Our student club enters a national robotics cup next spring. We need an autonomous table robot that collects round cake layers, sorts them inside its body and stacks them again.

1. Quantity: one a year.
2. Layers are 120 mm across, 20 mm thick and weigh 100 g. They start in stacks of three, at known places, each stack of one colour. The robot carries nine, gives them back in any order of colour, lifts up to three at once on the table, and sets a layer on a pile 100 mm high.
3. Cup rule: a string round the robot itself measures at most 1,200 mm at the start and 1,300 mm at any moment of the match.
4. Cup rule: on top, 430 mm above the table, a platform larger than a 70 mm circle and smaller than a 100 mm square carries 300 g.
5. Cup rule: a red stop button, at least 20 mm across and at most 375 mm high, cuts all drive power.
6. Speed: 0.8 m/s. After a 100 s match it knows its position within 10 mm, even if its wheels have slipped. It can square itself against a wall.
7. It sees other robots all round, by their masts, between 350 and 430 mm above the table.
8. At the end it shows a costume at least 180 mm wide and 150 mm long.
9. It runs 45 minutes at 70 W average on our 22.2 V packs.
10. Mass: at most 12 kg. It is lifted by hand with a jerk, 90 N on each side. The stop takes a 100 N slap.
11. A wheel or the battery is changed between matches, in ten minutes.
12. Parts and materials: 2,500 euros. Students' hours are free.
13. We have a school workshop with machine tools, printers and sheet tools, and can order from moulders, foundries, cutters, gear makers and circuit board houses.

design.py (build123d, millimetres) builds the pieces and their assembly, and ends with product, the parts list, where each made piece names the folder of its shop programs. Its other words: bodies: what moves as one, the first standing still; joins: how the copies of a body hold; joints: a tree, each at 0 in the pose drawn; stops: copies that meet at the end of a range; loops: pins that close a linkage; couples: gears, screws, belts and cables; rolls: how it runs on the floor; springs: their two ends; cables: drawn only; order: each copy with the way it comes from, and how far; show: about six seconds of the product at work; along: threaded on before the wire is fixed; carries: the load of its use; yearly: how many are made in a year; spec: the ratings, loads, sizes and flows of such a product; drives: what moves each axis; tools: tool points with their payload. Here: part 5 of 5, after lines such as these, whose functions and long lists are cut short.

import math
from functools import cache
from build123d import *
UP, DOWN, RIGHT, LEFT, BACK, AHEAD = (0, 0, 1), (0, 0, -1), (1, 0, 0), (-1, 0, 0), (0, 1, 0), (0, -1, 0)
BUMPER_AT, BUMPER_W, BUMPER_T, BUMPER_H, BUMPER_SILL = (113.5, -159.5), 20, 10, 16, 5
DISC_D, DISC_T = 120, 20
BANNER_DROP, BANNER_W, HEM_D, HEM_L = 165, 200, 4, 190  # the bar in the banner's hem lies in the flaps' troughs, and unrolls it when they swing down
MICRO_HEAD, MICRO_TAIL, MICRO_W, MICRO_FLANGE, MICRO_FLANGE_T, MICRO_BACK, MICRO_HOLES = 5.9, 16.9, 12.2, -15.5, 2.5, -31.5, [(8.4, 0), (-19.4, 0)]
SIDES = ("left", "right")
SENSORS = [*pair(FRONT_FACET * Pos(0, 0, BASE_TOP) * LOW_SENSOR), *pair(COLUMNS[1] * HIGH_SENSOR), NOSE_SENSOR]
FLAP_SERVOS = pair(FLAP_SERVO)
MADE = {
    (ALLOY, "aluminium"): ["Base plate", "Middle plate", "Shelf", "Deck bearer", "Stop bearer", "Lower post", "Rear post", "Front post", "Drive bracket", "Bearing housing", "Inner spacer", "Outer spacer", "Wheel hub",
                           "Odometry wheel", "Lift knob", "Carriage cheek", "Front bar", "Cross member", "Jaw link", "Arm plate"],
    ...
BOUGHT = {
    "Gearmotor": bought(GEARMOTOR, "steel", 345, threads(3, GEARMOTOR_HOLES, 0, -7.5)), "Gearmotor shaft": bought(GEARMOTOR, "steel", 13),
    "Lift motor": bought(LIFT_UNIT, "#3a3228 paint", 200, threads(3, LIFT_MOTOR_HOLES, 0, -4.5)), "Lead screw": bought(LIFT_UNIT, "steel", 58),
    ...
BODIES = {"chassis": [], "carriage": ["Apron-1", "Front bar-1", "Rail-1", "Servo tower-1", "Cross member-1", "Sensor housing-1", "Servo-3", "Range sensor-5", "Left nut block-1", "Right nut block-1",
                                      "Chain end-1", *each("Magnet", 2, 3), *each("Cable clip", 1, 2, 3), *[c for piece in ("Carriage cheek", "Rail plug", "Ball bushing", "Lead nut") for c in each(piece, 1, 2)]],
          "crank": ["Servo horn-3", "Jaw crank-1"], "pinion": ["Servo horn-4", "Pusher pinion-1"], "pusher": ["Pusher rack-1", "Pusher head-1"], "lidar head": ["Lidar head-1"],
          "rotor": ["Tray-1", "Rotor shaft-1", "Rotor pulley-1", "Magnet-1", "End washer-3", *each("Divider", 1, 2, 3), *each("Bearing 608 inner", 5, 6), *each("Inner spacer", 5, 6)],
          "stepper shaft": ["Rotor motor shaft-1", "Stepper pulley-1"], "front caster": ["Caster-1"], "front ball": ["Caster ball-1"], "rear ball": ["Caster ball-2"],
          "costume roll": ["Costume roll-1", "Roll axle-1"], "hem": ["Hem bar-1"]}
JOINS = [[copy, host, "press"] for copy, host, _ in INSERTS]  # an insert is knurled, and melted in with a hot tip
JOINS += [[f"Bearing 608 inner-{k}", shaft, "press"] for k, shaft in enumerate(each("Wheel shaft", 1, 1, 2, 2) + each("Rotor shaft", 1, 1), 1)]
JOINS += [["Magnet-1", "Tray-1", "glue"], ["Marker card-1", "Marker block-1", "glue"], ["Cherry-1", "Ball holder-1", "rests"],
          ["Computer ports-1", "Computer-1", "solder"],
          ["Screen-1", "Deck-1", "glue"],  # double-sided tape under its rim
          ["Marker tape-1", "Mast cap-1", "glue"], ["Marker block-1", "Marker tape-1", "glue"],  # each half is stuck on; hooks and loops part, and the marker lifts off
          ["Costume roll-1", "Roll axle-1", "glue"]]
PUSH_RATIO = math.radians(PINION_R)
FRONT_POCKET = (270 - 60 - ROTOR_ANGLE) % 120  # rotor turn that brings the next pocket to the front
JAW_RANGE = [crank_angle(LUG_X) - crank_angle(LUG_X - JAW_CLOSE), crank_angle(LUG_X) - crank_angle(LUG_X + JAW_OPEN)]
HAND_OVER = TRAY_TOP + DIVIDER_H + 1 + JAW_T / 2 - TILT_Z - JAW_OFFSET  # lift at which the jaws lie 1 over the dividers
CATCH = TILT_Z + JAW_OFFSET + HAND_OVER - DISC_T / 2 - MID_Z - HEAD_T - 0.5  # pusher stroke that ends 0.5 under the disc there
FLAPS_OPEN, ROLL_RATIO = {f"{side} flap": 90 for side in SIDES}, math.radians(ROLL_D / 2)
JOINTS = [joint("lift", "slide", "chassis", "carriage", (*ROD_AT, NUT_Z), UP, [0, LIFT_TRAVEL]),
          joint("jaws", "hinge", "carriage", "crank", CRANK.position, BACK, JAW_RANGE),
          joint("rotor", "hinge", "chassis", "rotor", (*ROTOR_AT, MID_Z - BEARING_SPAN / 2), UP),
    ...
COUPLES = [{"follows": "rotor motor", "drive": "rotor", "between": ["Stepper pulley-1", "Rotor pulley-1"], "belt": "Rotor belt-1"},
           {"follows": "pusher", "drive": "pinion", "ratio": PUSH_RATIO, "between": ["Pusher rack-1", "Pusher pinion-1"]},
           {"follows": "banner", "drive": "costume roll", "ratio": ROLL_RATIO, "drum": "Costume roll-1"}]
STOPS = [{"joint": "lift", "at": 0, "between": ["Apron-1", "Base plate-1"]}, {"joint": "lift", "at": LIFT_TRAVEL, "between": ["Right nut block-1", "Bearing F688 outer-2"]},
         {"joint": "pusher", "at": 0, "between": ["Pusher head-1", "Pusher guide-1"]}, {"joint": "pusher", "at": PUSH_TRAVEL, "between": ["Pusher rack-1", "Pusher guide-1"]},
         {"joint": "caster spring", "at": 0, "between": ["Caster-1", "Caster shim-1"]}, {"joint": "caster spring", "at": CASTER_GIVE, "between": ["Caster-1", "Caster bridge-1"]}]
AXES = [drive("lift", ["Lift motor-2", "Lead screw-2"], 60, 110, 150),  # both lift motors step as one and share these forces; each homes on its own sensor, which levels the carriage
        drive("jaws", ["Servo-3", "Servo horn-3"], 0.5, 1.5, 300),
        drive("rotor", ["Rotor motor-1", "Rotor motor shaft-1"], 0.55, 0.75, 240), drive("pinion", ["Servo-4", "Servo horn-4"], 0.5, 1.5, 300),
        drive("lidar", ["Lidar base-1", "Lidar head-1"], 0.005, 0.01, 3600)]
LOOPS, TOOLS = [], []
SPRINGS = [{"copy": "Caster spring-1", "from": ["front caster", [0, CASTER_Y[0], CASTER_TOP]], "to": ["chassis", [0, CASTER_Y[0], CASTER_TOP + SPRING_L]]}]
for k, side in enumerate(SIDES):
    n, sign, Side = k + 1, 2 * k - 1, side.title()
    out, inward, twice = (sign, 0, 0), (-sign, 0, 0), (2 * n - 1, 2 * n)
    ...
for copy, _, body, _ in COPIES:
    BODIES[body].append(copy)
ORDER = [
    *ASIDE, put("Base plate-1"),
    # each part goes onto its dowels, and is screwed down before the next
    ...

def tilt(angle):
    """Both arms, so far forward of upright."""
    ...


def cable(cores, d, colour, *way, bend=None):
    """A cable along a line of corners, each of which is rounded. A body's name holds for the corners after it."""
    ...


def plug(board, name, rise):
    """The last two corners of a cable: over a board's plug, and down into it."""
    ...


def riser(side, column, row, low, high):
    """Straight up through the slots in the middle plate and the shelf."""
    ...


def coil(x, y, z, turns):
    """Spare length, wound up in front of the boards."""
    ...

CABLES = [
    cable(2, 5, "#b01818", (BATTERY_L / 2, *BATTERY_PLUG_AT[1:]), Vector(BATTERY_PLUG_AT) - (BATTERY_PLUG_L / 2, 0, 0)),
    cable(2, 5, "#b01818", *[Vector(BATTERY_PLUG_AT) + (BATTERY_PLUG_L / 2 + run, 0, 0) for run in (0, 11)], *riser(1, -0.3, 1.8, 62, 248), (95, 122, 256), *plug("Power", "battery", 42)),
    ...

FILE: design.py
for k, (side, board) in enumerate(zip(SIDES, ("Motion", "Actuator"))):
    s = 2 * k - 1
    low, high = (SENSORS[n] * Pos(0, 0, -4) for n in (k, k + 2))
    CABLES += [
        cable(5, 1.5, "white", low.position, (low * Pos(0, 0, -6.5)).position, (s * 146, -122, 59.5), (s * 162, -99, 59.5), (s * 162, -70, 65), (s * 162, -5, 65), *riser(s, 1, -0.8, 76, 228),
              *[(158, -10, 216), *coil(108, -14, 226, 3)] * k, *plug(board, "low sensor", 18), bend=11),
        cable(5, 2, "#b01818", high.position, (high * Pos(0, 0, -6.5)).position, (s * 148, -118, 152), (s * 163, -100, 158), (s * 163, -5, 176), *riser(s, -0.3, -2, 182, 236), *plug(board, "high sensor", 26), bend=6.5),
        cable(3, 1.5, "#5a3a28", *[(FLAP_SERVOS[k] * Pos(-MICRO_TAIL - run, 0, MICRO_BACK + 3)).position for run in (0, 14)], (s * 78, -60, 304), (s * 40, -8, 296), *plug("Actuator", f"{side} flap", 50), bend=12),
        cable(2, 2, "black", (s * BUMPER_AT[0], BUMPER_AT[1] + 4.5, 18), (s * BUMPER_AT[0], -140, 18), (s * 122, -137, 48), (s * 129, -131, 62), (s * 162, -99, 63), (s * 162, -70, 71), (s * 162, -5, 71),
              *riser(s, 0.6, -1.4, 84, 250), *[(20, 14, 302)] * k, *plug("Motion", f"{side} bumper", 30 + 12 * k)),
    ]

product = {
    "name": "Cake-sorting competition robot",
    "yearly": 1,
    "pieces": {**{name: {"folder": name.lower().replace(" ", "_"), "material": material, "finish": finish} for (material, finish), names in MADE.items() for name in names}, **BOUGHT},
    "bodies": BODIES, "joins": JOINS, "joints": JOINTS, "loops": LOOPS, "couples": COUPLES, "stops": STOPS, "springs": SPRINGS, "drives": AXES,
    "tools": TOOLS,
    "rolls": {"along": list(AHEAD), "wheels": [*[[f"{side} wheel", f"Tyre-{k + 1}"] for k, side in enumerate(SIDES)], *[[f"{side} odometry wheel", f"Odometry tyre-{k + 1}"] for k, side in enumerate(SIDES)],
                                               ["rear caster", "Caster ball-2"]]},
    "carries": [{"on": ["Marker block-1"], "newtons": 3}, {"on": ["Tray-1"], "newtons": 9}],
    "cables": CABLES,
    "order": ORDER,
    "show": [{"move": {"roll": 200, **tilt(90), "jaws": JAW_RANGE[1], "lift": 2 * DISC_T, "rotor": FRONT_POCKET, "lidar": 720}, "seconds": 1.4},
             {"move": {"jaws": JAW_RANGE[0], "lidar": 900}, "seconds": 0.4},
             {"move": {"lift": 80, "pinion": CATCH / PUSH_RATIO, "lidar": 1260}, "seconds": 0.9},
             {"move": {**tilt(0), "lift": HAND_OVER, "lidar": 1620}, "seconds": 0.7},
             {"move": {**tilt(-90), "lidar": 1980}, "seconds": 0.7},
             {"move": {"jaws": JAW_RANGE[1], "lidar": 2160}, "seconds": 0.3},
             {"move": {"pinion": 0, **tilt(0), "lidar": 2520}, "seconds": 0.9},
             {"move": {"roll": 0, "rotor": FRONT_POCKET + 120, "lift": 0, "jaws": 0, "lidar": 2880}, "seconds": 1},
             {"move": {**FLAPS_OPEN, "lidar": 3060}, "seconds": 0.3},
             {"move": {"costume roll": BANNER_DROP / ROLL_RATIO, "lidar": 3420}, "seconds": 0.6}],
    "spec": {"grams": 8000,
             "size": [340, None, 452], "volts": 22.2, "watts": 70, "run_hours": 0.75, "mates": [["Motor hanger-1", "NEMA 17"], ["Lift motor mount-1", "NEMA 14"]],
             "loads": [{"on": f"Handle-{n}", "newtons": 90, "way": list(UP)} for n in (1, 2)] + [{"on": "Stop button head-1", "newtons": 100, "way": list(DOWN)}]},  # picked up with a jerk; a slap
}
